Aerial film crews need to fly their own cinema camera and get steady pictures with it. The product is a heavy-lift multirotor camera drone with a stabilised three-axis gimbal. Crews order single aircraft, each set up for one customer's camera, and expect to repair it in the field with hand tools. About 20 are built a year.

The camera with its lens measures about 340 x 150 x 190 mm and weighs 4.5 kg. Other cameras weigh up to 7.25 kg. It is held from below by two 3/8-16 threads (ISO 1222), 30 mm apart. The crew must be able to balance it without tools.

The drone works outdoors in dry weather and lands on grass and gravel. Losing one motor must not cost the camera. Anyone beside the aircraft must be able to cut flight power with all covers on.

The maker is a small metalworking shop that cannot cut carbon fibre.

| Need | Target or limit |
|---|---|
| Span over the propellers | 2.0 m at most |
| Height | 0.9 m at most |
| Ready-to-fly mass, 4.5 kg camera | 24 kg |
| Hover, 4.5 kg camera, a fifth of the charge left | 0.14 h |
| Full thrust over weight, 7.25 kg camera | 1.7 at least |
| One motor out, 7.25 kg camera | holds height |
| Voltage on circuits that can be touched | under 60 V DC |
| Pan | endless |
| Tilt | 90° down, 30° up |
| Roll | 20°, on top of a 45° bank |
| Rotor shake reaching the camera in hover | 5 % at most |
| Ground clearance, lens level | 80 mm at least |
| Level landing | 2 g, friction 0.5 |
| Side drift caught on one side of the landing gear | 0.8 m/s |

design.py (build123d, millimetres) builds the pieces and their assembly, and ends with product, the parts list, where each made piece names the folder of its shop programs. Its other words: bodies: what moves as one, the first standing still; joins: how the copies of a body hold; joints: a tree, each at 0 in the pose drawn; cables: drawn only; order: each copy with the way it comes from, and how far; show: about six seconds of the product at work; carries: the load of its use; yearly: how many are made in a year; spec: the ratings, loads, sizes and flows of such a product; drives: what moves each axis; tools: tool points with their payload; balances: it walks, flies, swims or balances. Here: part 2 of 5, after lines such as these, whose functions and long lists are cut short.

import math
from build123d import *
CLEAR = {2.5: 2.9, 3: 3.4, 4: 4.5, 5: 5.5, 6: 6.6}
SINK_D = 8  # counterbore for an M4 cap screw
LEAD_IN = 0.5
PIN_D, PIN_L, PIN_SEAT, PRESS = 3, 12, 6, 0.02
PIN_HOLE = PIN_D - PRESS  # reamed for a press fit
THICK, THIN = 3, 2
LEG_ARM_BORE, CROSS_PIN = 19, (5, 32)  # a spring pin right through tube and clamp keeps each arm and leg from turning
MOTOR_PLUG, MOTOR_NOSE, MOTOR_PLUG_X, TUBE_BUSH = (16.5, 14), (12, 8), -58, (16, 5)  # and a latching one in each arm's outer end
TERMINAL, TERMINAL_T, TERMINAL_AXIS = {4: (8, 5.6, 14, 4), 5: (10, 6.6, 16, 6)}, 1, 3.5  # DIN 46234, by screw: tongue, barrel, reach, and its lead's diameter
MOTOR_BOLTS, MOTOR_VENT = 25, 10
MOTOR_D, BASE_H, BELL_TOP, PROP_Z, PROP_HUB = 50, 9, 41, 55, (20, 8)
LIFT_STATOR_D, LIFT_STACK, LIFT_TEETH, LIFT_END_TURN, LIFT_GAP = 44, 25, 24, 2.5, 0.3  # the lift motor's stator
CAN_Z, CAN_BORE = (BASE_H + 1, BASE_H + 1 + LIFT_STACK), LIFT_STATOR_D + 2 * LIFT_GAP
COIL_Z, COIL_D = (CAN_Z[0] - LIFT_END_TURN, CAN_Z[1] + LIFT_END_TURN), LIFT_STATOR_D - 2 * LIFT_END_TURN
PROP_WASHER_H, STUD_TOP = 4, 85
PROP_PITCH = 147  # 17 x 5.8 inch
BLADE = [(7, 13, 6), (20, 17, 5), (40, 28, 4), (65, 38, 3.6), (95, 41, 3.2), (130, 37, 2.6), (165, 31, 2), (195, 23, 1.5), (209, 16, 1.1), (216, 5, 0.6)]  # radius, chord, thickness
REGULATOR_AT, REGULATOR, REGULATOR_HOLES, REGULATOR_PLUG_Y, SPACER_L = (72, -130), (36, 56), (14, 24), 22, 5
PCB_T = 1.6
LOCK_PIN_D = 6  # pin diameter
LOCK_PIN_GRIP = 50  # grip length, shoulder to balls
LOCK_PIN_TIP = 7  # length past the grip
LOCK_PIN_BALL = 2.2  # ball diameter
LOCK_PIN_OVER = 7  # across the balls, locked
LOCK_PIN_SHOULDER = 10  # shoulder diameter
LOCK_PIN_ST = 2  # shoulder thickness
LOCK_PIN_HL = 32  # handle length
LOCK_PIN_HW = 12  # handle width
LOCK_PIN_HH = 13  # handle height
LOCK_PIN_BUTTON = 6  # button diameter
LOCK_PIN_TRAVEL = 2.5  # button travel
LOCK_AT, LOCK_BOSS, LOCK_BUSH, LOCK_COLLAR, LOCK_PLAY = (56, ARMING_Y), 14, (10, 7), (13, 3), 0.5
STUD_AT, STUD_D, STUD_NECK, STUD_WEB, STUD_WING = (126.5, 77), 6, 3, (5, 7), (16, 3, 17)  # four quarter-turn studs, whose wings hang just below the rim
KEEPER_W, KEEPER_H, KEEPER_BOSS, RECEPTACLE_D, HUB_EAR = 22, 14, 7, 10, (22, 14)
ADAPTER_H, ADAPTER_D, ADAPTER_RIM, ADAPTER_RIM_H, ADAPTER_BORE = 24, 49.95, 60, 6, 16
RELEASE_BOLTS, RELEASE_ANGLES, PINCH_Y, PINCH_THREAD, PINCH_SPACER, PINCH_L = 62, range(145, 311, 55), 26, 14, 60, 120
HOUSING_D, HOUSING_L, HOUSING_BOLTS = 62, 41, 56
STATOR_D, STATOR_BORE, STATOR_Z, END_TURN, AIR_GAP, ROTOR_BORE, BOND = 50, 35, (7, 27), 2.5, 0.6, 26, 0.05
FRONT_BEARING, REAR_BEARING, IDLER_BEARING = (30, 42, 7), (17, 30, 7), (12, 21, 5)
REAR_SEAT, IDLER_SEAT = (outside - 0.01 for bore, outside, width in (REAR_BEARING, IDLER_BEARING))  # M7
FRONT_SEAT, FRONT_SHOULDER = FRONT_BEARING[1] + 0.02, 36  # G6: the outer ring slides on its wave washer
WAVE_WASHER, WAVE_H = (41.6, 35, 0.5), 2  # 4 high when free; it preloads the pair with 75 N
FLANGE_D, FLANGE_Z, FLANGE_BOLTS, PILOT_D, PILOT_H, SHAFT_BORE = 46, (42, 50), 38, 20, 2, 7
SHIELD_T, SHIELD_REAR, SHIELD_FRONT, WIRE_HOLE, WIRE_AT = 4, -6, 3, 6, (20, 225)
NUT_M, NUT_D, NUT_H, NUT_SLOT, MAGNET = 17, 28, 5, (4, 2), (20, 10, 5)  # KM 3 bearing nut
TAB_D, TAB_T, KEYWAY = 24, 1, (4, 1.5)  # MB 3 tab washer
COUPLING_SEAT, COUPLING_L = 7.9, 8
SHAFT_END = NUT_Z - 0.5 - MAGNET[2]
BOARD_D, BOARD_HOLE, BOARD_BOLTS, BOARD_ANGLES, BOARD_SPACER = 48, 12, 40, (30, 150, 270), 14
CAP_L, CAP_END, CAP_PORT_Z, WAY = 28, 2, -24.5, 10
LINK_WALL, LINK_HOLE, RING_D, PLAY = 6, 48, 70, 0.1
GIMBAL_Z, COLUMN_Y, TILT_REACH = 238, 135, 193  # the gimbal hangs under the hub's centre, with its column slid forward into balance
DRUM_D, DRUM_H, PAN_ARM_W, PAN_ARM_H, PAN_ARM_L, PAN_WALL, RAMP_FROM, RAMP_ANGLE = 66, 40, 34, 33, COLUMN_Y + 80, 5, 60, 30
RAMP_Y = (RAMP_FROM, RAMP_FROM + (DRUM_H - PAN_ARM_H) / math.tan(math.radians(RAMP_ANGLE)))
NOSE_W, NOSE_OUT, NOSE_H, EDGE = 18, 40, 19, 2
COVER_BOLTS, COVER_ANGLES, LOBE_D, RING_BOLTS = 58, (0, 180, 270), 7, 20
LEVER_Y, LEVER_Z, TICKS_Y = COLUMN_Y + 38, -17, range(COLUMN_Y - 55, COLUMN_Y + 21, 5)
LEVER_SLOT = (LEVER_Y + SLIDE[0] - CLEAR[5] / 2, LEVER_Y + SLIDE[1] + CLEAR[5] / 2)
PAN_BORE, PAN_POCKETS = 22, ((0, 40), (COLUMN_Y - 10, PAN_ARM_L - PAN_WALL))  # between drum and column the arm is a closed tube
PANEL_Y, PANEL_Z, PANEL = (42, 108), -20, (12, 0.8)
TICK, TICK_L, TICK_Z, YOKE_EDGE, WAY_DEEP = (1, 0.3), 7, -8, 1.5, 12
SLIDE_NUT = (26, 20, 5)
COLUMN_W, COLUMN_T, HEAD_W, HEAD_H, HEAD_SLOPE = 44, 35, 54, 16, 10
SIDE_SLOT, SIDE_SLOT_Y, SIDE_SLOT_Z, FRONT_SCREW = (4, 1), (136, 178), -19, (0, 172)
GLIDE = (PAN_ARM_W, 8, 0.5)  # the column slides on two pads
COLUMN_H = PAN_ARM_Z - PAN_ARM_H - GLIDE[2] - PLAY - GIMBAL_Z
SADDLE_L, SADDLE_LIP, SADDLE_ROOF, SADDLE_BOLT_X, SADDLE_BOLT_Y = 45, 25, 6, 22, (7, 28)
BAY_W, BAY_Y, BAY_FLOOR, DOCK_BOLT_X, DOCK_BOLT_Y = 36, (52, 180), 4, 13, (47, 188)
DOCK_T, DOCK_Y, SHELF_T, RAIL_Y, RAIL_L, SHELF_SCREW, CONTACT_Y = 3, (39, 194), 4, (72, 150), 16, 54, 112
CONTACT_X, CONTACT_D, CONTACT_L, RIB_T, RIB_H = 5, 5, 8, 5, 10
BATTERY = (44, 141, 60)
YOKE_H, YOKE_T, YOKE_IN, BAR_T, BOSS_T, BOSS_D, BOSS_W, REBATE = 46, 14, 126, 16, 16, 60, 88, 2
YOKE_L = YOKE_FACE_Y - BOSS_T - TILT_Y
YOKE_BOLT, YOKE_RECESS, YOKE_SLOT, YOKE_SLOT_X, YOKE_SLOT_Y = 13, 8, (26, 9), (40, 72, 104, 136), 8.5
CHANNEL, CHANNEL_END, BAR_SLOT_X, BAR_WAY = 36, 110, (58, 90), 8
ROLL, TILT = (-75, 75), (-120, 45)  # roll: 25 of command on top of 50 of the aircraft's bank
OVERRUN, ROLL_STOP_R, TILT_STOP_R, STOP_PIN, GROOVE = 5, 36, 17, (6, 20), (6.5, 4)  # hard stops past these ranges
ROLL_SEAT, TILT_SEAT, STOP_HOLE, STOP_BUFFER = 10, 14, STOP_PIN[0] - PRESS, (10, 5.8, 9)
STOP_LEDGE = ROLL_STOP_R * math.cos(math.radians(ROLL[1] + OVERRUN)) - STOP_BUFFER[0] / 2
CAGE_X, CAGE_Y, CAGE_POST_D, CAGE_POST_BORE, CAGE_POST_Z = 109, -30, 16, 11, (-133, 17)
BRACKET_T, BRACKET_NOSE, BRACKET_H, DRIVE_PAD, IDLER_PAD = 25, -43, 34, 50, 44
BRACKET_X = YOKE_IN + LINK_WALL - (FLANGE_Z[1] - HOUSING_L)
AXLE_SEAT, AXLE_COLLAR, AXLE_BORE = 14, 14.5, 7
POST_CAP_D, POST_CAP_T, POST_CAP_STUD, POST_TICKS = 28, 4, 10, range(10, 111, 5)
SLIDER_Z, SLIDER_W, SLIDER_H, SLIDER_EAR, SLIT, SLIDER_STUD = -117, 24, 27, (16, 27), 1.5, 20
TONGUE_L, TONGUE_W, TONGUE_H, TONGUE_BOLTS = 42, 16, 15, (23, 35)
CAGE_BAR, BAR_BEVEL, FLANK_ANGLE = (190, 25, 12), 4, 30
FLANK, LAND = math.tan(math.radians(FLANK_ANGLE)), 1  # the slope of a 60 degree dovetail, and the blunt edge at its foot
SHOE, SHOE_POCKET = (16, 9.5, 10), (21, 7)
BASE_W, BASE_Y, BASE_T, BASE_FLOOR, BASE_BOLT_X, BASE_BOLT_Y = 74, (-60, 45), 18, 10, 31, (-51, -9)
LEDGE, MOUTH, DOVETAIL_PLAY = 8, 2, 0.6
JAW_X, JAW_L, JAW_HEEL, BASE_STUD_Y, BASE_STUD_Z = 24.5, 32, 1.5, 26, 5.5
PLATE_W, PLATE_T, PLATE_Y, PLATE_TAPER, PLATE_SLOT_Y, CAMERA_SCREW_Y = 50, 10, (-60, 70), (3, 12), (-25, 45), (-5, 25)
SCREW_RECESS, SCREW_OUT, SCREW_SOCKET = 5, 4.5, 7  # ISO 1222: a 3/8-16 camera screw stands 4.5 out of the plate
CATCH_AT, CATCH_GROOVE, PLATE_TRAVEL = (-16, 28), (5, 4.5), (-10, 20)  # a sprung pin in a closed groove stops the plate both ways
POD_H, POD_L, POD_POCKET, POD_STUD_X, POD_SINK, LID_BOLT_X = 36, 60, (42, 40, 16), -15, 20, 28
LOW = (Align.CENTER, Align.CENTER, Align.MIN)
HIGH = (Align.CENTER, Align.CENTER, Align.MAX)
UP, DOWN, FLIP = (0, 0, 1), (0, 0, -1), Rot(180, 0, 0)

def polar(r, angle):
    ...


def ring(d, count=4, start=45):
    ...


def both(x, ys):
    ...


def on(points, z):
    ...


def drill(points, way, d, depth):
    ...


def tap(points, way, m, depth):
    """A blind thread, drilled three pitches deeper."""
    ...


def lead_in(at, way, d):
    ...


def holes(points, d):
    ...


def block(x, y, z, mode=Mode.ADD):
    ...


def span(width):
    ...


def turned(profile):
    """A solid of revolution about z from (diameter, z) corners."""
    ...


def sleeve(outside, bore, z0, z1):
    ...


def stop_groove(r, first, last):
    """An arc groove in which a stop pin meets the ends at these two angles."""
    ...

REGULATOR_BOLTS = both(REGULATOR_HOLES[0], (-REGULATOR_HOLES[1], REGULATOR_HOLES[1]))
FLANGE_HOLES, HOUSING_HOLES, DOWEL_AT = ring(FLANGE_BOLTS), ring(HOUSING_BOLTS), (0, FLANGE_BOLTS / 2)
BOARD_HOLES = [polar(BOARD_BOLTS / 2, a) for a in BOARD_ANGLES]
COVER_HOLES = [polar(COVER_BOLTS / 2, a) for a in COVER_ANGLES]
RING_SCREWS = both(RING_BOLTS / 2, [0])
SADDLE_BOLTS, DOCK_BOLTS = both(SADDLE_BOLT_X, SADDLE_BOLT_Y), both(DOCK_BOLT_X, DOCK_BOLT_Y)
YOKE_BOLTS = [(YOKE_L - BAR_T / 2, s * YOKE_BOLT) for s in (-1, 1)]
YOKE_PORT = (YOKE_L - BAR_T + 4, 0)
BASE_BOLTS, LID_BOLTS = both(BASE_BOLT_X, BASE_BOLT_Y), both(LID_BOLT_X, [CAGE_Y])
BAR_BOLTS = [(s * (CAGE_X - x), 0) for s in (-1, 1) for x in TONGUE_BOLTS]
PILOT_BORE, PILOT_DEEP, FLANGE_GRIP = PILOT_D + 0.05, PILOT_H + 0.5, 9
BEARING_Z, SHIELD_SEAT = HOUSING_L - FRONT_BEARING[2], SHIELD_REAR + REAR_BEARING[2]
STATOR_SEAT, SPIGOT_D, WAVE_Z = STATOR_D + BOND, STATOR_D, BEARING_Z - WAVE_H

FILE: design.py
HOUSING_PROFILE = [(FRONT_BEARING[1] + 1, HOUSING_L), (HOUSING_D - 1, HOUSING_L), (HOUSING_D, HOUSING_L - LEAD_IN), (HOUSING_D, LEAD_IN), (HOUSING_D - 1, 0),
                   (STATOR_SEAT + 1, 0), (STATOR_SEAT, LEAD_IN), (STATOR_SEAT, STATOR_Z[1]), (STATOR_D - 2, STATOR_Z[1]), (STATOR_D - 2, WAVE_Z - 2),
                   (FRONT_SHOULDER, WAVE_Z - 2), (FRONT_SHOULDER, WAVE_Z), (FRONT_SEAT, WAVE_Z), (FRONT_SEAT, HOUSING_L - LEAD_IN)]
ROTOR_Z, SHOULDER_D, THREAD_Z = (STATOR_Z[0] - 2, STATOR_Z[1] + 2), REAR_BEARING[0] + 3.5, (SHAFT_END + MAGNET[2], SHIELD_REAR + 0.5)
# The nut clamps the rear inner ring against the shoulder, so that a hanging load passes through solid metal
SHAFT_PROFILE = [(SHAFT_BORE, FLANGE_Z[1] + PILOT_H), (PILOT_D - 1, FLANGE_Z[1] + PILOT_H), (PILOT_D, FLANGE_Z[1] + PILOT_H - LEAD_IN), (PILOT_D, FLANGE_Z[1]),
                 (FLANGE_D - 1, FLANGE_Z[1]), (FLANGE_D, FLANGE_Z[1] - LEAD_IN), (FLANGE_D, FLANGE_Z[0]), (FRONT_BEARING[0] + 3, FLANGE_Z[0]), (FRONT_BEARING[0] + 3, HOUSING_L),
                 (FRONT_BEARING[0], HOUSING_L), (FRONT_BEARING[0], ROTOR_Z[1] + LEAD_IN), (FRONT_BEARING[0] - 1, ROTOR_Z[1]),
                 (ROTOR_BORE - BOND, ROTOR_Z[1]), (ROTOR_BORE - BOND, ROTOR_Z[0] - LEAD_IN), (ROTOR_BORE - 2, ROTOR_Z[0] - 1.5), (SHOULDER_D, ROTOR_Z[0] - 1.5),
                 (SHOULDER_D, SHIELD_SEAT), (NUT_M, SHIELD_SEAT), (NUT_M, THREAD_Z[0] + 0.7), (NUT_M - 1.4, THREAD_Z[0]),
                 (MAGNET[1] - BOND, THREAD_Z[0]), (MAGNET[1] - BOND, SHAFT_END + 0.3), (MAGNET[1] - BOND - 0.6, SHAFT_END),
                 (COUPLING_SEAT, SHAFT_END), (COUPLING_SEAT, SHAFT_END + COUPLING_L), (SHAFT_BORE, SHAFT_END + COUPLING_L)]
KEYWAY_Z = (THREAD_Z[0] - KEYWAY[0] / 2, SHIELD_REAR + KEYWAY[0] / 2)
SHIELD_PROFILE = [(REAR_BEARING[1] - 2.5, SHIELD_FRONT), (SPIGOT_D - 1, SHIELD_FRONT), (SPIGOT_D, SHIELD_FRONT - LEAD_IN), (SPIGOT_D, 0),
                  (HOUSING_D, 0), (HOUSING_D, -SHIELD_T), (SPIGOT_D, -SHIELD_T),
                  (SPIGOT_D, SHIELD_REAR + LEAD_IN), (SPIGOT_D - 1, SHIELD_REAR), (REAR_BEARING[1] + 1, SHIELD_REAR), (REAR_SEAT, SHIELD_REAR + LEAD_IN),
                  (REAR_SEAT, SHIELD_SEAT), (REAR_BEARING[1] - 2.5, SHIELD_SEAT)]
CAP_BORE, CAP_REAR = SPIGOT_D + PLAY, -SHIELD_T - CAP_L
CAP_PROFILE = [(CAP_BORE + 1, -SHIELD_T), (HOUSING_D - 1, -SHIELD_T), (HOUSING_D, -SHIELD_T - LEAD_IN), (HOUSING_D, CAP_REAR + 0.3), (HOUSING_D - 0.6, CAP_REAR), (0, CAP_REAR),
               (0, CAP_REAR + CAP_END), (CAP_BORE, CAP_REAR + CAP_END), (CAP_BORE, -SHIELD_T - LEAD_IN)]
HOUSING_THREAD = 10


def make_motor_housing():
    with BuildPart() as housing:
        add(turned(HOUSING_PROFILE))
        tap(on(HOUSING_HOLES, 0), UP, 3, HOUSING_THREAD)
        tap(on(HOUSING_HOLES, HOUSING_L), DOWN, 3, HOUSING_THREAD)
    return housing.part


def make_motor_shaft():
    with BuildPart() as shaft:
        add(turned(SHAFT_PROFILE))
        drill(on(FLANGE_HOLES, FLANGE_Z[0]), UP, 4, FLANGE_Z[1] - FLANGE_Z[0])  # M4 through
        drill(on([DOWEL_AT], FLANGE_Z[0]), UP, PIN_D + 0.2, FLANGE_Z[1] - FLANGE_Z[0])
        with BuildSketch(Plane.YZ.offset(NUT_M / 2 - KEYWAY[1])):  # for the washer's inner tab
            with Locations((0, sum(KEYWAY_Z) / 2)):
                SlotOverall(KEYWAY_Z[1] - KEYWAY_Z[0], KEYWAY[0], rotation=90)
        extrude(amount=KEYWAY[1], mode=Mode.SUBTRACT)
    return shaft.part


def make_end_shield():
    with BuildPart() as shield:
        add(turned(SHIELD_PROFILE))
        drill(on(HOUSING_HOLES, SHIELD_REAR), UP, CLEAR[3], 10)
        drill(on(BOARD_HOLES, SHIELD_REAR), UP, 2.5, 10)  # M2.5 through
        drill(on([polar(*WIRE_AT)], SHIELD_REAR), UP, WIRE_HOLE, 10)
    return shield.part


def make_motor_cap():
    with BuildPart() as cap:
        add(turned(CAP_PROFILE))
        drill(on(HOUSING_HOLES, CAP_REAR), UP, CLEAR[3], CAP_L)
        drill([(0, HOUSING_D / 2, CAP_PORT_Z)], (0, -1, 0), WAY, 8)
    return cap.part


def make_joint_board():
    """Encoder and three-phase driver of one gimbal joint; it is fitted with its encoder toward the magnet."""
    with BuildPart() as board:
        with BuildSketch():
            Circle(BOARD_D / 2)
            holes([(0, 0)], BOARD_HOLE)
            holes([(x, -y) for x, y in BOARD_HOLES], 2.7)
        extrude(amount=PCB_T)
    return board.part


def make_regulator_board():
    with BuildPart() as board:
        with BuildSketch():
            RectangleRounded(*REGULATOR, 2)
            holes(REGULATOR_BOLTS, 3.2)
        extrude(amount=PCB_T)
    return board.part


# ================================================================ Gimbal links
def make_pan_arm():
    """z = 0 is its top face."""
    with BuildPart() as arm:
        with BuildSketch() as plan:
            Circle(DRUM_D / 2)
            with Locations((0, PAN_ARM_L / 2)):
                RectangleRounded(PAN_ARM_W, PAN_ARM_L, 5)
            with Locations((0, -NOSE_OUT / 2)):
                RectangleRounded(NOSE_W, NOSE_OUT, 3)
            fillet([v for v in plan.vertices() if abs(math.hypot(v.X, v.Y) - DRUM_D / 2) < 0.01 and abs(v.Y) > 1], 5.5)
        extrude(amount=-DRUM_H)
        chamfer(arm.edges().group_by(Axis.Z)[-1], EDGE)
        with BuildSketch(Plane.XY.offset(-NOSE_H)):  # the nose stops short of the drum's foot
            with Locations((0, -NOSE_OUT)):
                Rectangle(DRUM_D, NOSE_OUT)
            Circle(DRUM_D / 2, mode=Mode.SUBTRACT)
        extrude(amount=-DRUM_H, mode=Mode.SUBTRACT)
        with BuildSketch(Plane.YZ):
            Polygon((RAMP_Y[0], -DRUM_H), (PAN_ARM_L, -DRUM_H), (PAN_ARM_L, -PAN_ARM_H), (RAMP_Y[1], -PAN_ARM_H), align=None)
        extrude(amount=DRUM_D, both=True, mode=Mode.SUBTRACT)
        with BuildSketch(Plane.XY.offset(-PAN_WALL)):
            for y0, y1 in PAN_POCKETS:
                with Locations((0, (y0 + y1) / 2)):
                    RectangleRounded(PAN_ARM_W - 2 * PAN_WALL, y1 - y0, 6.5)
        extrude(amount=-DRUM_H, mode=Mode.SUBTRACT)
        drill([(0, PAN_ARM_L, -PAN_ARM_H / 2)], (0, -1, 0), PAN_BORE, PAN_ARM_L)
        drill([(0, 0, 0)], DOWN, CAP_BORE, DRUM_H)
        lead_in((0, 0, 0), DOWN, CAP_BORE)
        drill(on(HOUSING_HOLES, 0), DOWN, CLEAR[3], DRUM_H)
        drill(on(HOUSING_HOLES, -CAP_L), DOWN, LOBE_D, DRUM_H)
        tap(on(COVER_HOLES, -DRUM_H), UP, 3, 7)
        with BuildSketch(Plane.YZ.offset(-PAN_ARM_W / 2)):
            with Locations((sum(LEVER_SLOT) / 2, LEVER_Z)):
                SlotOverall(LEVER_SLOT[1] - LEVER_SLOT[0], CLEAR[5])
        extrude(amount=PAN_WALL, mode=Mode.SUBTRACT)
        with BuildSketch(Plane.YZ.offset(-PAN_ARM_W / 2)):  # balance scale
            with Locations(*[(y, TICK_Z) for y in TICKS_Y]):
                SlotOverall(TICK_L, TICK[0], rotation=90)
        extrude(amount=TICK[1], mode=Mode.SUBTRACT)
        with BuildSketch(Plane.YZ.offset(-PAN_ARM_W / 2)):  # sunk side panel
            with Locations((sum(PANEL_Y) / 2, PANEL_Z)):
                SlotOverall(PANEL_Y[1] - PANEL_Y[0], PANEL[0])
        extrude(amount=PANEL[1], mode=Mode.SUBTRACT)
    return arm.part


def make_pan_cover():
    with BuildPart() as cover:
        with BuildSketch() as plan:
            Circle(DRUM_D / 2)
            with Locations((0, RAMP_Y[0] / 2)):
                RectangleRounded(PAN_ARM_W, RAMP_Y[0], 3)
            fillet([v for v in plan.vertices() if abs(math.hypot(v.X, v.Y) - DRUM_D / 2) < 0.01 and abs(v.Y) > 1], 5.5)
            holes(COVER_HOLES + RING_SCREWS, CLEAR[3])
        extrude(amount=THIN)
    return cover.part


SADDLE_GAP = (-PAN_ARM_W / 2, PAN_ARM_W / 2 + 2 * PLAY)
SADDLE_H = PAN_ARM_H + 2 * GLIDE[2] + PLAY + SADDLE_ROOF
SADDLE_STUD = (LEVER_Y - COLUMN_Y, PAN_ARM_H + GLIDE[2] + PLAY + LEVER_Z)


def make_pan_saddle():
    """Its roof reaches forward as a lip, so that the hanging camera doesn't cock it on the arm."""
    with BuildPart() as saddle:
        with BuildSketch():
            with Locations((0, (SADDLE_L - SADDLE_LIP) / 2)):
                RectangleRounded(HEAD_W, SADDLE_L + SADDLE_LIP, 3)
        extrude(amount=SADDLE_H)
        chamfer(saddle.edges().group_by(Axis.Z)[-1], 1)
        block(SADDLE_GAP, (0, SADDLE_L), (0, SADDLE_H - SADDLE_ROOF), Mode.SUBTRACT)
        block(span(HEAD_W), (-SADDLE_LIP, 0), (0, SADDLE_H - SADDLE_ROOF), Mode.SUBTRACT)
        drill(on(SADDLE_BOLTS, 0), UP, CLEAR[4], SADDLE_H)
        drill([(-HEAD_W / 2, *SADDLE_STUD)], (1, 0, 0), CLEAR[5], HEAD_W / 2)
    return saddle.part


def make_slide_nut():
    with BuildPart() as nut:
        with BuildSketch():
            RectangleRounded(*SLIDE_NUT[:2], 2)
            Circle(2.5, mode=Mode.SUBTRACT)  # M5 through
        extrude(amount=SLIDE_NUT[2])
    return nut.part


HOUSING_SEAT = HOUSING_D + PLAY
COLUMN_PORT = (0, COLUMN_H, -COLUMN_T + 13)


def motor_seat(z, way, depth):
    """The pocket, shaft hole and screw holes by which a link carries a cartridge."""
    drill([(0, 0, z)], way, HOUSING_SEAT, depth)
    lead_in((0, 0, z), way, HOUSING_SEAT)
    drill([(0, 0, z)], way, LINK_HOLE, depth + LINK_WALL)
    drill(on(HOUSING_HOLES, z), way, CLEAR[3], depth + LINK_WALL)


def make_rear_column():
    """z along the roll axis toward the camera, y up."""
    with BuildPart() as column:
        with BuildSketch() as outline:
            Circle(RING_D / 2)
            half = [(COLUMN_W / 2, 0), (COLUMN_W / 2, COLUMN_H - HEAD_H - HEAD_SLOPE), (HEAD_W / 2, COLUMN_H - HEAD_H), (HEAD_W / 2, COLUMN_H)]
            Polygon(*half, *[(-x, y) for x, y in half[::-1]], align=None)
            fillet([v for v in outline.vertices() if 1 < v.Y < COLUMN_H - 1], 8)
        extrude(amount=-COLUMN_T)
        chamfer(column.edges().group_by(Axis.Z)[-1], EDGE)
        motor_seat(-COLUMN_T, UP, COLUMN_T - LINK_WALL)
        with BuildSketch(Plane.XY.offset(-BAY_FLOOR)):
            with Locations((0, sum(BAY_Y) / 2)):
                RectangleRounded(BAY_W, BAY_Y[1] - BAY_Y[0], 6.5)
        extrude(amount=-COLUMN_T, mode=Mode.SUBTRACT)
        block(span(WAY), (0, BAY_Y[0] + 1), (-COLUMN_T, WAY_DEEP - COLUMN_T), Mode.SUBTRACT)  # cable way to the roll motor
        drill([(0, ROLL_STOP_R, 0)], DOWN, STOP_HOLE, ROLL_SEAT)
        drill(on([FRONT_SCREW], 0), DOWN, 5, BAY_FLOOR)  # M5 through
        tap(on(DOCK_BOLTS, -COLUMN_T), UP, 3, 7)
        tap([(x, COLUMN_H, -y) for x, y in SADDLE_BOLTS], (0, -1, 0), 4, 8)
        drill([COLUMN_PORT], (0, -1, 0), WAY, COLUMN_H - BAY_Y[1] + 1)
        with BuildSketch(Plane.YZ.offset(-COLUMN_W / 2)):
            with Locations((sum(SIDE_SLOT_Y) / 2, SIDE_SLOT_Z)):
                SlotOverall(SIDE_SLOT_Y[1] - SIDE_SLOT_Y[0], SIDE_SLOT[0])
        extrude(amount=SIDE_SLOT[1], mode=Mode.SUBTRACT)
    return column.part


def dovetail(y0, length, wider, deeper=0, taper=0):
    """A rail along y, or the groove for one; over its last 3 mm it narrows by taper a side."""
    with BuildPart() as rail:
        for y, grow in [(y0, wider), (y0 + length - 3, wider), (y0 + length, wider - taper)]:
            with BuildSketch(Plane.XZ.offset(-y)):
                Polygon((-8 - grow, 0), (-11 - grow, -4 - deeper), (11 + grow, -4 - deeper), (8 + grow, 0), align=None)
        loft(ruled=True)
    return rail.part


def make_battery_dock():
    """Covers the column's bay; the battery hangs on two dovetails and is screwed to the shelf. z = 0 is the battery's face."""
    rails = [dovetail(y, RAIL_L, -PLAY, taper=1) for y in RAIL_Y]
    with BuildPart() as dock:
        block(span(COLUMN_W), DOCK_Y, (0, DOCK_T))
        block(span(COLUMN_W), (DOCK_Y[0], DOCK_Y[0] + SHELF_T), (-BATTERY[2], 0))
        fillet(dock.edges().filter_by(Axis.Y).group_by(Axis.Z)[0], 5)
        with BuildSketch(Plane.YZ.offset(-COLUMN_W / 2), Plane.YZ.offset(COLUMN_W / 2 - RIB_T)):  # ribs under the shelf
            Polygon((DOCK_Y[0], DOCK_T), (DOCK_Y[0] - RIB_H, DOCK_T), (DOCK_Y[0] - RIB_H, 0), (DOCK_Y[0], -SHELF_SCREW), align=None)
        extrude(amount=RIB_T)
        add(rails)
        drill(on(both(CONTACT_X, [CONTACT_Y]), 0), UP, CONTACT_D + 2 * PLAY, DOCK_T)
        drill(on(DOCK_BOLTS, 0), UP, CLEAR[3], DOCK_T)
        with Locations(*DOCK_BOLTS):
            Cone(3.45, 1.5, 1.95, align=LOW, mode=Mode.SUBTRACT)
        drill([(0, DOCK_Y[0], -SHELF_SCREW)], (0, 1, 0), CLEAR[4], SHELF_T)
    return dock.part


BAR_END, BAR_FRONT, CHANNEL_DEEP = YOKE_IN + REBATE, BOSS_T + BAR_T, 12


def flange_seat(way, depth):
    """Pilot bore, through bore and screw holes by which a link sits on a shaft's flange at z = 0."""
    drill([(0, 0, 0)], way, PILOT_BORE, PILOT_DEEP)
    lead_in((0, 0, 0), way, PILOT_BORE)
    drill([(0, 0, 0)], way, ADAPTER_BORE, depth)
    drill(on(FLANGE_HOLES, 0), way, CLEAR[4], depth)
    drill(on(FLANGE_HOLES, way[2] * FLANGE_GRIP), way, SINK_D, depth)


def make_yoke_bar():
    """z along the roll axis toward the camera, y up. The buffer on the column's stop pin passes over the boss and meets a ledge on either side."""
    with BuildPart() as bar:
        with BuildSketch() as boss:
            Circle(BOSS_D / 2)
            with Locations((0, STOP_LEDGE)):
                Rectangle(BOSS_W, YOKE_H, align=(Align.CENTER, Align.MAX))
            Rectangle(2 * BOSS_W, YOKE_H, mode=Mode.INTERSECT)
            fillet(boss.vertices().group_by(Axis.Y)[0], 14)
            fillet([v for v in boss.vertices() if abs(v.Y - STOP_LEDGE) < 0.01], 4.5)
        extrude(amount=BOSS_T)
        block((-BAR_END, BAR_END), span(YOKE_H), (BOSS_T, BAR_FRONT))
        with BuildSketch(Plane.XY.offset(BAR_FRONT)):
            RectangleRounded(2 * CHANNEL_END, CHANNEL, 5.5)
        extrude(amount=-CHANNEL_DEEP, mode=Mode.SUBTRACT)
        block((-BAR_END, BAR_END), span(BAR_WAY), (BAR_FRONT - BAR_WAY, BAR_FRONT), Mode.SUBTRACT)  # cable way to the arms
        with BuildSketch(Plane.XY.offset(BOSS_T)):
            with Locations(*[p for x in BAR_SLOT_X for p in both(x, (-YOKE_SLOT_Y, YOKE_SLOT_Y))]):
                SlotOverall(*YOKE_SLOT)
        extrude(amount=BAR_T, mode=Mode.SUBTRACT)
        flange_seat(UP, BAR_FRONT)
        drill(on([DOWEL_AT], 0), UP, PIN_HOLE, PIN_SEAT)
        for s in (-1, 1):
            tap([(s * BAR_END, y, BOSS_T + BAR_T / 2) for x, y in YOKE_BOLTS], (-s, 0, 0), 4, 10)
    return bar.part


YOKE_SINK = 4.5


def yoke_arm(out, end_d, slots):
    """x from the tilt axis back to the yoke bar; the inner face lies on z = 0, the outer one toward out."""
    with BuildPart() as arm:
        with BuildSketch() as outline:
            Circle(end_d / 2)
            with Locations((YOKE_L / 2, 0)):
                Rectangle(YOKE_L, YOKE_H)
            fillet(outline.vertices().group_by(Axis.X)[-1], 2)
            if end_d > YOKE_H:
                fillet([v for v in outline.vertices() if 1 < v.X < end_d and abs(v.Y) > 1], 12)
        extrude(amount=out * YOKE_T)
        chamfer(arm.edges().group_by(Axis.Z)[-1 if out > 0 else 0], YOKE_EDGE)
        with BuildSketch(Plane.XY.offset(out * YOKE_T)):
            with Locations(((slots[0] + slots[-1]) / 2, 0)):
                RectangleRounded(slots[-1] - slots[0] + YOKE_SLOT[0] + 8, CHANNEL, 8)
        extrude(amount=-out * YOKE_RECESS, mode=Mode.SUBTRACT)
        with BuildSketch():
            with Locations(*[(x, y) for x in slots for y in (-YOKE_SLOT_Y, YOKE_SLOT_Y)]):
                SlotOverall(*YOKE_SLOT)
        extrude(amount=out * YOKE_T, mode=Mode.SUBTRACT)
        block((YOKE_L - BAR_T - PLAY, YOKE_L), span(YOKE_H), sorted((0, out * REBATE)), Mode.SUBTRACT)
        drill(on(YOKE_BOLTS, 0), (0, 0, out), CLEAR[4], YOKE_T)
        drill(on(YOKE_BOLTS, out * YOKE_T), (0, 0, -out), SINK_D, YOKE_SINK)
        drill(on([YOKE_PORT], 0), (0, 0, out), WIRE_HOLE, YOKE_T)
    return arm.part

def make_yoke_motor_arm():
    plain = yoke_arm(1, RING_D, YOKE_SLOT_X[1:])
    with BuildPart() as arm:
        add(plain)
        motor_seat(YOKE_T, DOWN, YOKE_T - LINK_WALL)
    return arm.part


IDLER_HOLE = IDLER_BEARING[1] - 2.5


def make_yoke_idler_arm():
    plain = yoke_arm(-1, YOKE_H, YOKE_SLOT_X)
    with BuildPart() as arm:
        add(plain)
        drill([(0, 0, 0)], DOWN, IDLER_SEAT, IDLER_BEARING[2])
        lead_in((0, 0, 0), DOWN, IDLER_SEAT)
        drill([(0, 0, 0)], DOWN, IDLER_HOLE, YOKE_T)
        with BuildSketch():
            stop_groove(TILT_STOP_R, -TILT[1] - OVERRUN, -TILT[0] + OVERRUN)
        extrude(amount=-GROOVE[1], mode=Mode.SUBTRACT)
    return arm.part


POST_IN, POST_SOCKET, CROSS_HOLE = BRACKET_X - CAGE_X, CAGE_POST_D + PLAY, 27


def tilt_bracket(inward, pad_d):
    """x back from the tilt axis, y up; the outer face lies on z = 0."""
    with BuildPart() as bracket:
        with BuildSketch() as outline:
            Circle(pad_d / 2)
            with Locations((BRACKET_NOSE / 2, 0)):
                RectangleRounded(-BRACKET_NOSE, BRACKET_H, 4)
            fillet([v for v in outline.vertices() if abs(math.hypot(v.X, v.Y) - pad_d / 2) < 0.01 and abs(v.Y) > 1], 6)
        extrude(amount=inward * BRACKET_T)
        drill([(CAGE_Y, BRACKET_H / 2, inward * POST_IN)], (0, -1, 0), POST_SOCKET, BRACKET_H)
        drill([(BRACKET_NOSE, 0, inward * POST_IN)], (1, 0, 0), CLEAR[4], CROSS_HOLE)  # its screw draws the post against the socket's front
    return bracket.part


def make_tilt_drive_bracket():
    plain = tilt_bracket(-1, DRIVE_PAD)
    with BuildPart() as bracket:
        add(plain)
        flange_seat(DOWN, BRACKET_T)
        drill([(FLANGE_BOLTS / 2, 0, 0)], DOWN, PIN_HOLE, PIN_SEAT)
    return bracket.part


def make_tilt_idler_bracket():
    plain = tilt_bracket(1, IDLER_PAD)
    with BuildPart() as bracket:
        add(plain)
        drill([(0, 0, 0)], UP, IDLER_BEARING[0], BRACKET_T)
        lead_in((0, 0, 0), UP, IDLER_BEARING[0])
        drill([(TILT_STOP_R, 0, 0)], UP, STOP_HOLE, TILT_SEAT)
    return bracket.part


AXLE_GAP, AXLE_PRESS = YOKE_IN - BRACKET_X, IDLER_BEARING[0] + 0.03
AXLE_TIP = -AXLE_GAP - IDLER_BEARING[2] - 1
AXLE_PROFILE = [(AXLE_BORE, AXLE_SEAT), (AXLE_PRESS - 1, AXLE_SEAT), (AXLE_PRESS, AXLE_SEAT - 1), (AXLE_PRESS, 0), (AXLE_COLLAR, 0), (AXLE_COLLAR, -AXLE_GAP + 0.3),
                (IDLER_BEARING[0], -AXLE_GAP + 0.3), (IDLER_BEARING[0], AXLE_TIP + LEAD_IN), (IDLER_BEARING[0] - 1, AXLE_TIP), (AXLE_BORE, AXLE_TIP)]


def make_idler_axle():
    return turned(AXLE_PROFILE)


CAGE_POST_L = CAGE_POST_Z[1] - CAGE_POST_Z[0]


def make_cage_post():
    with BuildPart() as tube:
        add(sleeve(CAGE_POST_D, CAGE_POST_BORE, 0, CAGE_POST_L))
        drill([(0, 0, 0)], UP, 12, POST_CAP_STUD + 2)  # M12 x 1
        drill([(0, -CAGE_POST_D / 2, -CAGE_POST_Z[0])], (0, 1, 0), 4, CAGE_POST_D)  # M4 through
        with Locations(*[(-CAGE_POST_D / 2, 0, z) for z in POST_TICKS]):  # balance scale
            Box(2 * TICK[1], CAGE_POST_D, TICK[0], mode=Mode.SUBTRACT)
    return tube.part


POST_CAP_PROFILE = [(0, POST_CAP_STUD), (10.6, POST_CAP_STUD), (12, POST_CAP_STUD - 0.7), (12, 2), (10.5, 2), (10.5, 0), (POST_CAP_D - 1, 0), (POST_CAP_D, -LEAD_IN), (POST_CAP_D, -POST_CAP_T), (0, -POST_CAP_T)]


def make_post_cap():
    return turned(POST_CAP_PROFILE)


def make_post_clamp():
    with BuildPart() as clamp:
        with BuildSketch() as plan:
            RectangleRounded(SLIDER_W, SLIDER_W, 8)
            with Locations((0, SLIDER_EAR[1] / 2)):
                RectangleRounded(*SLIDER_EAR, 3)
            fillet([v for v in plan.vertices() if abs(abs(v.X) - SLIDER_EAR[0] / 2) < 0.01 and 0 < v.Y < SLIDER_W / 2], 4.5)
        extrude(amount=SLIDER_H)
        with BuildSketch() as tongue:
            with Locations((TONGUE_L / 2, 0)):
                Rectangle(TONGUE_L, TONGUE_W)
            fillet(tongue.vertices().group_by(Axis.X)[-1], 4)
            RectangleRounded(SLIDER_W, SLIDER_W, 8)
            fillet([v for v in tongue.vertices() if abs(abs(v.Y) - TONGUE_W / 2) < 0.01 and 0 < v.X < SLIDER_W / 2], 4.5)
        extrude(amount=TONGUE_H)
        drill([(0, 0, 0)], UP, POST_SOCKET, SLIDER_H)
        lead_in((0, 0, SLIDER_H), DOWN, POST_SOCKET)
        block(span(SLIT), (0, SLIDER_EAR[1]), (0, SLIDER_H), Mode.SUBTRACT)
        drill([(-SLIDER_W / 2, SLIDER_STUD, SLIDER_H / 2)], (1, 0, 0), CLEAR[5], SLIDER_W / 2)
        drill([(0, SLIDER_STUD, SLIDER_H / 2)], (1, 0, 0), 5, SLIDER_W / 2)  # M5 through
        drill([(x, 0, 0) for x in TONGUE_BOLTS], UP, CLEAR[4], TONGUE_H)
        drill([(x, 0, 0) for x in TONGUE_BOLTS], UP, SINK_D, YOKE_SINK)
    return clamp.part


def make_cage_bar():
    """The wedge shoe bears on its bevel, and presses it up and back into the corner of its slot."""
    length, width, height = CAGE_BAR
    with BuildPart() as bar:
        with BuildSketch(Plane.YZ):
            Polygon((BAR_BEVEL - width / 2, 0), (width / 2, 0), (width / 2, height), (-width / 2, height), (-width / 2, BAR_BEVEL / FLANK), align=None)
        extrude(amount=length / 2, both=True)
        drill(on(BAR_BOLTS, 0), UP, 4, height)  # M4 through
    return bar.part


def make_wedge_shoe():
    """y = 0 is its back, on which the lever's stud bears."""
    length, toe, height = SHOE
    with BuildPart() as shoe:
        with BuildSketch(Plane.YZ):
            Polygon((0, 0), (toe, 0), (toe, LAND), (toe - (height - LAND) * FLANK, height), (0, height), align=None)
        extrude(amount=length / 2, both=True)
    return shoe.part


FLANK_FOOT, FLANK_H = PLATE_W / 2 + LAND * FLANK, BASE_T - BASE_FLOOR
JAW_FROM = BASE_STUD_Y - JAW_L / 2 - 4


def make_camera_base():
    """A 60 degree dovetail with a chamfered ledge in front of it. The jaw takes the place of one flank's rear end."""
    with BuildPart() as base:
        with BuildSketch() as outline:
            with Locations((0, (sum(BASE_Y) - LEDGE) / 2)):
                RectangleRounded(BASE_W, BASE_Y[1] - BASE_Y[0] + LEDGE, 6)
            with Locations((JAW_X, JAW_FROM)):
                RectangleRounded(BASE_W, 2 * JAW_L, 3.5, align=Align.MIN, mode=Mode.SUBTRACT)
            holes(BASE_BOLTS, 4)  # M4 through
            holes([CATCH_AT], 8)  # M8 x 1 through
        extrude(amount=BASE_T)
        with BuildSketch(Plane.XZ.offset(-BASE_Y[0])):
            neck = FLANK_FOOT - FLANK_H * FLANK
            Polygon((-FLANK_FOOT, BASE_FLOOR), (FLANK_FOOT + DOVETAIL_PLAY, BASE_FLOOR), (neck + DOVETAIL_PLAY, BASE_T), (-neck, BASE_T), align=None)
        extrude(amount=BASE_Y[0] - BASE_Y[1], mode=Mode.SUBTRACT)
        block((0, BASE_W), (JAW_FROM, BASE_Y[1]), (BASE_FLOOR, BASE_T), Mode.SUBTRACT)
        block(span(BASE_W), (BASE_Y[0] - LEDGE, BASE_Y[0]), (BASE_FLOOR, BASE_T), Mode.SUBTRACT)
        with BuildSketch(Plane.YZ):
            with Locations((BASE_Y[0] - LEDGE, BASE_FLOOR)):
                RegularPolygon(MOUTH, 4)
        extrude(amount=BASE_W, both=True, mode=Mode.SUBTRACT)
        tap([(JAW_X, BASE_STUD_Y, BASE_STUD_Z)], (-1, 0, 0), 5, 12)
    return base.part


JAW_T, JAW_RELIEF = BASE_W / 2 - JAW_X, BASE_W / 2 - FLANK_FOOT
JAW_NOSE = JAW_RELIEF + (FLANK_H - LAND) * FLANK


def make_plate_jaw():
    """z from its back toward the plate, y up. It rocks on its heel, and its flank draws the plate across and down."""
    with BuildPart() as jaw:
        with BuildSketch(Plane.YZ):
            Polygon((0, 0), (BASE_T, 0), (BASE_T, JAW_NOSE), (BASE_T - LAND, JAW_NOSE), (BASE_FLOOR, JAW_RELIEF), (JAW_HEEL, JAW_RELIEF), (JAW_HEEL, JAW_T), (0, JAW_T), align=None)
        extrude(amount=JAW_L / 2, both=True)
        drill([(0, BASE_STUD_Z, 0)], UP, CLEAR[5], JAW_T)
    return jaw.part


PLATE_HALF = [(PLATE_W / 2, PLATE_Y[0]), (PLATE_W / 2, PLATE_Y[1] - PLATE_TAPER[1]), (PLATE_W / 2 - PLATE_TAPER[0], PLATE_Y[1])]
PLATE_OUTLINE = PLATE_HALF + [(-x, y) for x, y in PLATE_HALF[::-1]]
CATCH_ENDS = [CATCH_AT[1] - y for y in PLATE_TRAVEL]


def make_camera_plate():
    """A dovetail plate whose tail narrows to find the base's mouth."""
    with BuildPart() as plate:
        with BuildSketch():
            Polygon(*PLATE_OUTLINE, align=None)
        extrude(amount=LAND)
        extrude(plate.faces().sort_by(Axis.Z)[-1], PLATE_T - LAND, taper=FLANK_ANGLE)
        for width, height in ((10, PLATE_T), (20, SCREW_RECESS)):  # 3/8-16 camera screws and their heads
            with BuildSketch():
                with Locations((0, sum(PLATE_SLOT_Y) / 2)):
                    SlotCenterToCenter(PLATE_SLOT_Y[1] - PLATE_SLOT_Y[0], width, rotation=90)
            extrude(amount=height, mode=Mode.SUBTRACT)
        with BuildSketch():
            with Locations((CATCH_AT[0], sum(CATCH_ENDS) / 2)):
                SlotCenterToCenter(CATCH_ENDS[0] - CATCH_ENDS[1] - 1, CATCH_GROOVE[0], rotation=90)
        extrude(amount=CATCH_GROOVE[1], mode=Mode.SUBTRACT)
    return plate.part


POD_SLOT, POD_FLOOR = (CAGE_Y - CAGE_BAR[1] / 2 - 4 * PLAY, CAGE_Y + CAGE_BAR[1] / 2), POD_H - CAGE_BAR[2] - 2 * PLAY
POD_STUD_Z, POD_PORT = POD_H - CAGE_BAR[2] / 2 - 1, (-BASE_W / 2, CAGE_Y + 10, 11)
SHOE_Y = CAGE_Y - CAGE_BAR[1] / 2 + BAR_BEVEL - (LAND - 2 * PLAY) * FLANK - SHOE[1]


def pod_outline():
    with Locations((0, CAGE_Y)):
        RectangleRounded(BASE_W, POD_L, 6)


def make_sensor_pod():
    """Holds the camera base on the cage bar, and houses the inertial sensor."""
    with BuildPart() as pod:
        with BuildSketch():
            pod_outline()
        extrude(amount=POD_H)
        block(span(BASE_W), POD_SLOT, (POD_FLOOR, POD_H), Mode.SUBTRACT)
        with BuildSketch(Plane.XY.offset(POD_FLOOR)):
            with Locations((POD_STUD_X, POD_SLOT[0])):
                RectangleRounded(SHOE_POCKET[0], 2 * SHOE_POCKET[1], 2.5)
        extrude(amount=POD_H, mode=Mode.SUBTRACT)
        with BuildSketch():
            with Locations((0, CAGE_Y)):
                RectangleRounded(*POD_POCKET[:2], 5.5)
        extrude(amount=POD_POCKET[2], mode=Mode.SUBTRACT)
        drill(on(BASE_BOLTS, 0), UP, CLEAR[4], POD_H)
        drill(on(BASE_BOLTS, 0), UP, SINK_D, POD_SINK)
        tap(on(LID_BOLTS, 0), UP, 3, 7)
        drill([(POD_STUD_X, CAGE_Y - POD_L / 2, POD_STUD_Z)], (0, 1, 0), 5, POD_L / 2)  # M5 through
        drill([POD_PORT], (1, 0, 0), 5, BASE_W / 2)
    return pod.part


def make_pod_lid():
    with BuildPart() as lid:
        with BuildSketch():
            pod_outline()
            holes(LID_BOLTS, CLEAR[3])
        extrude(amount=THIN)
    return lid.part


# ================================================================ Bought parts
def screw(m, length, head, key, deep, z0=0):
    """head: its (diameter, z) corners from the shank upward."""
    with BuildPart() as part:
        add(turned([(0, -length), (0.76 * m, -length), (m, 0.12 * m - length), (m, z0), *head, (0, head[-1][1])]))
        with BuildSketch(Plane.XY.offset(head[-1][1])):
            RegularPolygon(key / 2, 6, major_radius=False)
        extrude(amount=-deep, mode=Mode.SUBTRACT)
    return part.part


def cap_screw(m, length):
    d, key = {2.5: (4.5, 2), 3: (5.5, 2.5), 4: (7, 3)}[m]
    return screw(m, length, [(d, 0), (d, 0.9 * m), (0.9 * d, m)], key, 0.55 * m)


def button_screw(m, length):
    d, k, key = {3: (5.7, 1.65, 2), 4: (7.6, 2.2, 2.5), 5: (9.5, 2.75, 3)}[m]
    return screw(m, length, [(d, 0), (d, 0.15 * k), (0.85 * d, 0.55 * k), (0.48 * d, k)], key, 0.6 * k)


def sunk_screw(length):
    return screw(3, length, [(6.72, 0)], 2, 1.3, -1.86)


def make_tapping_screw():
    with BuildPart() as part:
        add(turned([(0, -9.5), (0.6, -9.5), (2.9, -7.2), (2.9, 0), (5.5, 0), (5.5, 1.4), (3.6, 2.4), (0, 2.4)]))
        with Locations((0, 0, 2.4)), PolarLocations(0, 2, 0, 180):
            Box(2.8, 0.6, 1.4, align=HIGH, mode=Mode.SUBTRACT)
    return part.part


def hex_nut(m, locking=True):
    flats, hexagon, height = {3: (5.5, 2.4, 4), 4: (7, 3.2, 5), 6: (10, 5.2, 7), 8: (13, 4, 4)}[m]
    with BuildPart() as nut:
        with BuildSketch():
            RegularPolygon(flats / 2, 6, major_radius=False)
        extrude(amount=hexagon)
        if locking:
            with Locations((0, 0, hexagon)):
                Cone(0.47 * flats, 0.4 * flats, height - hexagon, align=LOW)
        drill([(0, 0, 0)], UP, m, height)
    return nut.part


def pin(d, length):
    return turned([(0, 0), (0.8 * d, 0), (d, 0.1 * d), (d, length - 0.1 * d), (0.8 * d, length), (0, length)])


def make_cross_pin():
    """Drawn as it sits in its hole, with the slot in the line of the load."""
    d, length = CROSS_PIN
    with BuildPart() as part:
        add(turned([(d - 2, -length / 2), (d - 1, -length / 2), (d, 1 - length / 2), (d, length / 2 - 1), (d - 1, length / 2), (d - 2, length / 2)]))
        block(span(0.6), (-d, 0), span(length), Mode.SUBTRACT)
    return part.part


def bevelled(outside, bore, z0, z1):
    """A ring with its four edges broken."""
    with BuildPart() as part:
        add(sleeve(outside, bore, z0, z1))
        chamfer(part.edges().filter_by(GeomType.CIRCLE), 0.25)
    return part.part


def inner_ring(bore, outside, width):
    return bevelled(bore + 0.32 * (outside - bore), bore, 0, width)


def outer_ring(bore, outside, width):
    """With its shields, which lie a little below its faces."""
    inner, land = bore + 0.32 * (outside - bore) + 0.5, outside - 0.28 * (outside - bore)
    return turned([(inner, 0.4), (land, 0.4), (land, 0), (outside - 0.5, 0), (outside, 0.25), (outside, width - 0.25), (outside - 0.5, width), (land, width), (land, width - 0.4), (inner, width - 0.4)])


def front_bearing():
    """Its inner and outer ring."""
    bore, outside, width = FRONT_BEARING
    rings = inner_ring(*FRONT_BEARING), outer_ring(*FRONT_BEARING)
    with BuildPart() as inner:
        add(rings[0])
        add(sleeve(outside, bore + 2.4, 2, width - 2), mode=Mode.SUBTRACT)
    with BuildPart() as outer:
        add(rings[1])
        add(sleeve(outside - 4, bore + 2.48, 2.03, width - 2.03))
    return inner.part, outer.part


def make_wave_washer():
    outside, bore, thick = WAVE_WASHER
    wave = (WAVE_H - thick) / 2
    rims = [Edge.make_spline([(*polar(d / 2, a), wave + wave * math.cos(math.radians(3 * a))) for a in range(0, 360, 10)], periodic=True) for d in (bore, outside)]
    with BuildPart() as washer:
        extrude(Face.make_surface_from_curves(*rims), amount=thick, dir=UP)
    return washer.part


def ring_terminal(m):
    tongue, barrel, reach, lead = TERMINAL[m]
    with BuildPart() as terminal:
        with BuildSketch():
            Circle(tongue / 2)
            with Locations((reach / 3, 0)):
                Rectangle(2 * reach / 3, barrel - 1)
            Circle(m / 2 + 0.15, mode=Mode.SUBTRACT)
        extrude(amount=TERMINAL_T)
        with Locations(Plane((reach, 0, TERMINAL_AXIS), z_dir=(-1, 0, 0))):
            Cylinder(barrel / 2, reach - m - 2, align=LOW)
    return terminal.part


def knurled(profile, d, z, height):
    with BuildPart() as part:
        add(turned(profile))
        with Locations((0, 0, z)), PolarLocations(d / 2, 24):
            Box(d / 25, d / 25, height, rotation=(0, 0, 45), mode=Mode.SUBTRACT)
    return part.part


KNOB, PINCH_STUD_THREAD = (25, 16), 24


def make_thumb_screw():
    return knurled([(0, -8), (3.2, -8), (4, -7.6), (4, 0), (8, 0), (8, 6), (16, 6), (16, 9.5), (0, 9.5)], 16, 8, 4)


def make_canopy_stud():
    """z = 0 lies on the hub's ear. Drawn locked, its hammer head across the receptacle's slot, and without the spring in its cup and the ring that keeps it captive"""
    neck, head, (width, thick, drop) = STUD_WEB[0] - LEAD_IN, STUD_WEB[1], STUD_WING
    with BuildPart() as stud:
        add(turned([(0, -THICK - 6), (11, -THICK - 6), (11, -THICK), (STUD_D, -THICK), (STUD_D, neck), (STUD_NECK, neck), (STUD_NECK, head), (STUD_D, head), (STUD_D, head + 2),
                    (STUD_NECK, head + 4), (0, head + 4)]))
        with Locations(*[(0, y, head) for y in span(2 * STUD_NECK)]):
            Box(STUD_D + 1, STUD_NECK, 4, align=LOW, mode=Mode.SUBTRACT)
        with BuildSketch(Plane.YZ):
            with Locations((0, -THICK - drop)):
                RectangleRounded(width, drop - 5, 4, align=(Align.CENTER, Align.MIN))
        extrude(amount=thick / 2, both=True)
    return stud.part


def make_stud_receptacle():
    """Drawn without its cam and detent"""
    bore, top = STUD_D + 0.4, KEEPER_H + 1.5
    with BuildPart() as receptacle:
        add(turned([(RECEPTACLE_D - 1, 0), (RECEPTACLE_D, 0), (RECEPTACLE_D, KEEPER_H), (RECEPTACLE_D + 2, KEEPER_H), (RECEPTACLE_D + 2, top), (bore, top), (bore, STUD_WEB[1]), (0, STUD_WEB[1]),
                    (0, STUD_WEB[0]), (bore, STUD_WEB[0]), (bore, 2)]))
        block(span(STUD_NECK + 0.4), span(bore), STUD_WEB, Mode.SUBTRACT)
    return receptacle.part


def make_lock_pin_pin():
    up, down = (Align.CENTER, Align.CENTER, Align.MIN), (Align.CENTER, Align.CENTER, Align.MAX)
    with BuildPart() as pin:
        Cylinder(LOCK_PIN_D / 2, LOCK_PIN_GRIP + LOCK_PIN_TIP, align=down)
        chamfer(pin.edges().sort_by(Axis.Z)[0], 0.15 * LOCK_PIN_D)
        Cylinder(LOCK_PIN_SHOULDER / 2, LOCK_PIN_ST, align=up)
        Cylinder(LOCK_PIN_D / 2, LOCK_PIN_ST + LOCK_PIN_HH / 2, align=up)  # the stem, fast in the handle
        side = LOCK_PIN_OVER / 2 - LOCK_PIN_BALL / 2
        with Locations((side, 0, -LOCK_PIN_GRIP - LOCK_PIN_BALL / 2), (-side, 0, -LOCK_PIN_GRIP - LOCK_PIN_BALL / 2)):
            Sphere(LOCK_PIN_BALL / 2)
    return pin.part


def make_lock_pin_handle():
    with BuildPart() as handle:
        with BuildSketch(Plane.XY.offset(LOCK_PIN_ST)):
            RectangleRounded(LOCK_PIN_HL, LOCK_PIN_HW, LOCK_PIN_HW / 2 - 0.01)
        extrude(amount=LOCK_PIN_HH)
        fillet(handle.faces().sort_by(Axis.Z)[-1].edges() + handle.faces().sort_by(Axis.Z)[0].edges(), 1.5)
        with Locations((0, 0, LOCK_PIN_ST)):
            Cylinder(LOCK_PIN_D / 2, LOCK_PIN_HH, mode=Mode.SUBTRACT)
        with Locations((0, 0, LOCK_PIN_ST + LOCK_PIN_HH)):  # the button's pocket
            Cylinder(LOCK_PIN_BUTTON / 2 + 0.15, 2 * (LOCK_PIN_TRAVEL + 2.2), mode=Mode.SUBTRACT)
    return handle.part


def make_lock_pin_button():
    with BuildPart() as button:
        with Locations((0, 0, LOCK_PIN_ST + LOCK_PIN_HH - 2)):
            Cylinder(LOCK_PIN_BUTTON / 2, LOCK_PIN_TRAVEL + 3, align=(Align.CENTER, Align.CENTER, Align.MIN))
        fillet(button.edges().sort_by(Axis.Z)[-1], 0.6)
    return button.part


def make_lock_bush():
    """Its collar lies on the arming plate at z = 0."""
    (d, length), (collar, height), bore = LOCK_BUSH, LOCK_COLLAR, LOCK_PIN_D + 0.05
    return turned([(bore + 2, -length), (d - 1, -length), (d, LEAD_IN - length), (d, 0), (collar, 0), (collar, height), (bore, height), (bore, 1 - length)])


def make_release_screw():
    d, height = KNOB
    return knurled([(0, -PINCH_L), (4.6, -PINCH_L), (6, 0.7 - PINCH_L), (6, 0), (12, 0), (12, 5), (d, 6), (d, height - 1), (d - 2, height), (0, height)], d, height - 5, height)


PLUNGER_THREAD, PLUNGER_PIN, PLUNGER_HEX = 15, 4, 5


def make_plunger_body():
    with BuildPart() as body:
        with BuildSketch():
            RegularPolygon(5, 6, major_radius=False)
        extrude(amount=PLUNGER_HEX)
        add(turned([(0, -PLUNGER_THREAD), (6.8, -PLUNGER_THREAD), (8, 0.6 - PLUNGER_THREAD), (8, 0), (0, 0)]))
        drill([(0, 0, PLUNGER_HEX)], DOWN, PLUNGER_PIN + 0.06, PLUNGER_HEX + PLUNGER_THREAD)
    return body.part


def make_plunger_pin():
    tip, low = -PLUNGER_THREAD - PLUNGER_PIN, PLUNGER_HEX + 0.3
    return turned([(0, tip), (PLUNGER_PIN - 0.6, tip), (PLUNGER_PIN, tip + 0.3), (PLUNGER_PIN, low), (11, low), (12, low + 6), (18, low + 10), (18, low + 13), (10, low + 17), (0, low + 17)])


LEVER_STUD, LEVER_L = 20, 36


def make_lever():
    """An indexing lever: a key in its socket runs the stud in, and the blade is lifted and set back where it would strike. Drawn as one piece"""
    with BuildPart() as lever:
        with BuildSketch(Plane.XY.offset(4.5)):
            Polygon((0, -5), (20, -8), (LEVER_L, -8), (LEVER_L, 8), (20, 8), (0, 5), align=None)
            fillet(vertices().group_by(Axis.X)[-1], 6)
        extrude(amount=3)
        chamfer(lever.edges().group_by(Axis.Z)[-1], 1)
        add(turned([(0, -LEVER_STUD), (4, -LEVER_STUD), (5, 0.5 - LEVER_STUD), (5, 0), (11, 0), (11, 4), (13, 4), (13, 7), (12, 7.5), (0, 7.5)]))
        with BuildSketch(Plane.XY.offset(7.5)):
            RegularPolygon(1.5, 6, major_radius=False)
        extrude(amount=-3, mode=Mode.SUBTRACT)
    return lever.part


def case(size, corner=2):
    with BuildPart() as part:
        with BuildSketch():
            RectangleRounded(*size[:2], corner)
        extrude(amount=size[2])
        chamfer(part.edges().group_by(Axis.Z)[-1], corner / 3)
    return part.part


def make_lift_motor_base():
    with BuildPart() as base:
        add(turned([(5.2, 0), (MOTOR_D - 8, 0), (MOTOR_D, 4), (MOTOR_D, BASE_H), (MOTOR_D - 4, BASE_H), (MOTOR_D - 4, 5), (16, 5), (16, CAN_Z[1]), (5.2, CAN_Z[1])]))
        with Locations((0, 0, 5)), PolarLocations(MOTOR_D / 2, 4, 0):
            Box(8, 18, 2.5, align=LOW, mode=Mode.SUBTRACT)  # air slots
        drill(on(ring(MOTOR_BOLTS), 0), UP, 3, 5)
    return base.part


def make_lift_motor_windings():
    with BuildPart() as stator:
        add(turned([(16, COIL_Z[0]), (COIL_D, COIL_Z[0]), (LIFT_STATOR_D, CAN_Z[0]), (LIFT_STATOR_D, CAN_Z[1]), (COIL_D, COIL_Z[1]), (16.5, COIL_Z[1]), (16, CAN_Z[1])]))
        with PolarLocations(LIFT_STATOR_D / 2, LIFT_TEETH):
            Box(16, 1, BELL_TOP, align=LOW, mode=Mode.SUBTRACT)
    return stator.part


def make_lift_motor_can():
    return sleeve(MOTOR_D, CAN_BORE, *CAN_Z)


def make_lift_motor_bell():
    roof = COIL_Z[1] + 0.5
    with BuildPart() as bell:
        add(turned([(0, 1), (5, 1), (5, roof), (COIL_D + 1, roof), (LIFT_STATOR_D + 2, CAN_Z[1]), (MOTOR_D, CAN_Z[1]), (MOTOR_D, BELL_TOP - 3), (MOTOR_D - 8, BELL_TOP), (0, BELL_TOP)]))
        with BuildSketch(Plane.XY.offset(CAN_Z[1])):
            with PolarLocations(17.5, 6, 30):
                RectangleRounded(9, 11, 3)
        extrude(amount=10, mode=Mode.SUBTRACT)
    return bell.part


def make_lift_motor_adapter():
    with BuildPart() as adapter:
        add(turned([(0, BELL_TOP), (24, BELL_TOP), (24, BELL_TOP + 7), (13, BELL_TOP + 7), (13, PROP_Z - 3), (18, PROP_Z - 3), (18, PROP_Z), (6, PROP_Z), (6, STUD_TOP - 1), (4.5, STUD_TOP), (0, STUD_TOP)]))
        with Locations(*on(ring(18.6), BELL_TOP + 7)):
            Cylinder(2.25, 2.5, align=LOW)  # its screw heads
    return adapter.part


def propeller(hand):
    """hand 1 turns anticlockwise seen from above."""
    sections = []
    for r, chord, thick in BLADE:
        twist = min(math.degrees(math.atan(PROP_PITCH / (2 * math.pi * r))), 0.55 * r)
        line = [(0.38, 0, 0), (0.3, 0.025, 0.34), (0.08, 0.055, 0.5), (-0.25, 0.05, 0.33), (-0.62, 0, 0.06)]  # along the chord, camber, half thickness
        camber = min(r / 65, 1)
        skin = [(u * chord, (c - 0.03) * chord * camber + s * t * thick) for s, rows in ((1, line[:0:-1]), (-1, line)) for u, c, t in rows]
        points = [Vector(r, u, v).rotate(Axis.X, twist) for u, v in skin]
        points = [Vector(p.X, hand * p.Y, p.Z + PROP_HUB[1] / 2) for p in points]
        sections.append(Face(Wire([Edge.make_spline(points, parameters=list(range(len(points)))), Edge.make_line(points[-1], points[0])])))
    with BuildPart() as prop:
        blade = loft(sections)
        add(blade.rotate(Axis.Z, 180))
        Cylinder(PROP_HUB[0] / 2, PROP_HUB[1], align=LOW)
        drill([(0, 0, 0)], UP, 6.1, PROP_HUB[1])
    return prop.part


def make_prop_washer():
    return turned([(6.2, 0), (18, 0), (18, 1), (12, PROP_WASHER_H), (6.2, PROP_WASHER_H)])


def tube_grommet(outside):
    bore, length = TUBE_BUSH
    return turned([(bore + 1, 0), (outside, 0), (outside, length), (bore + 1, length), (bore, length - 1), (bore, 1)])
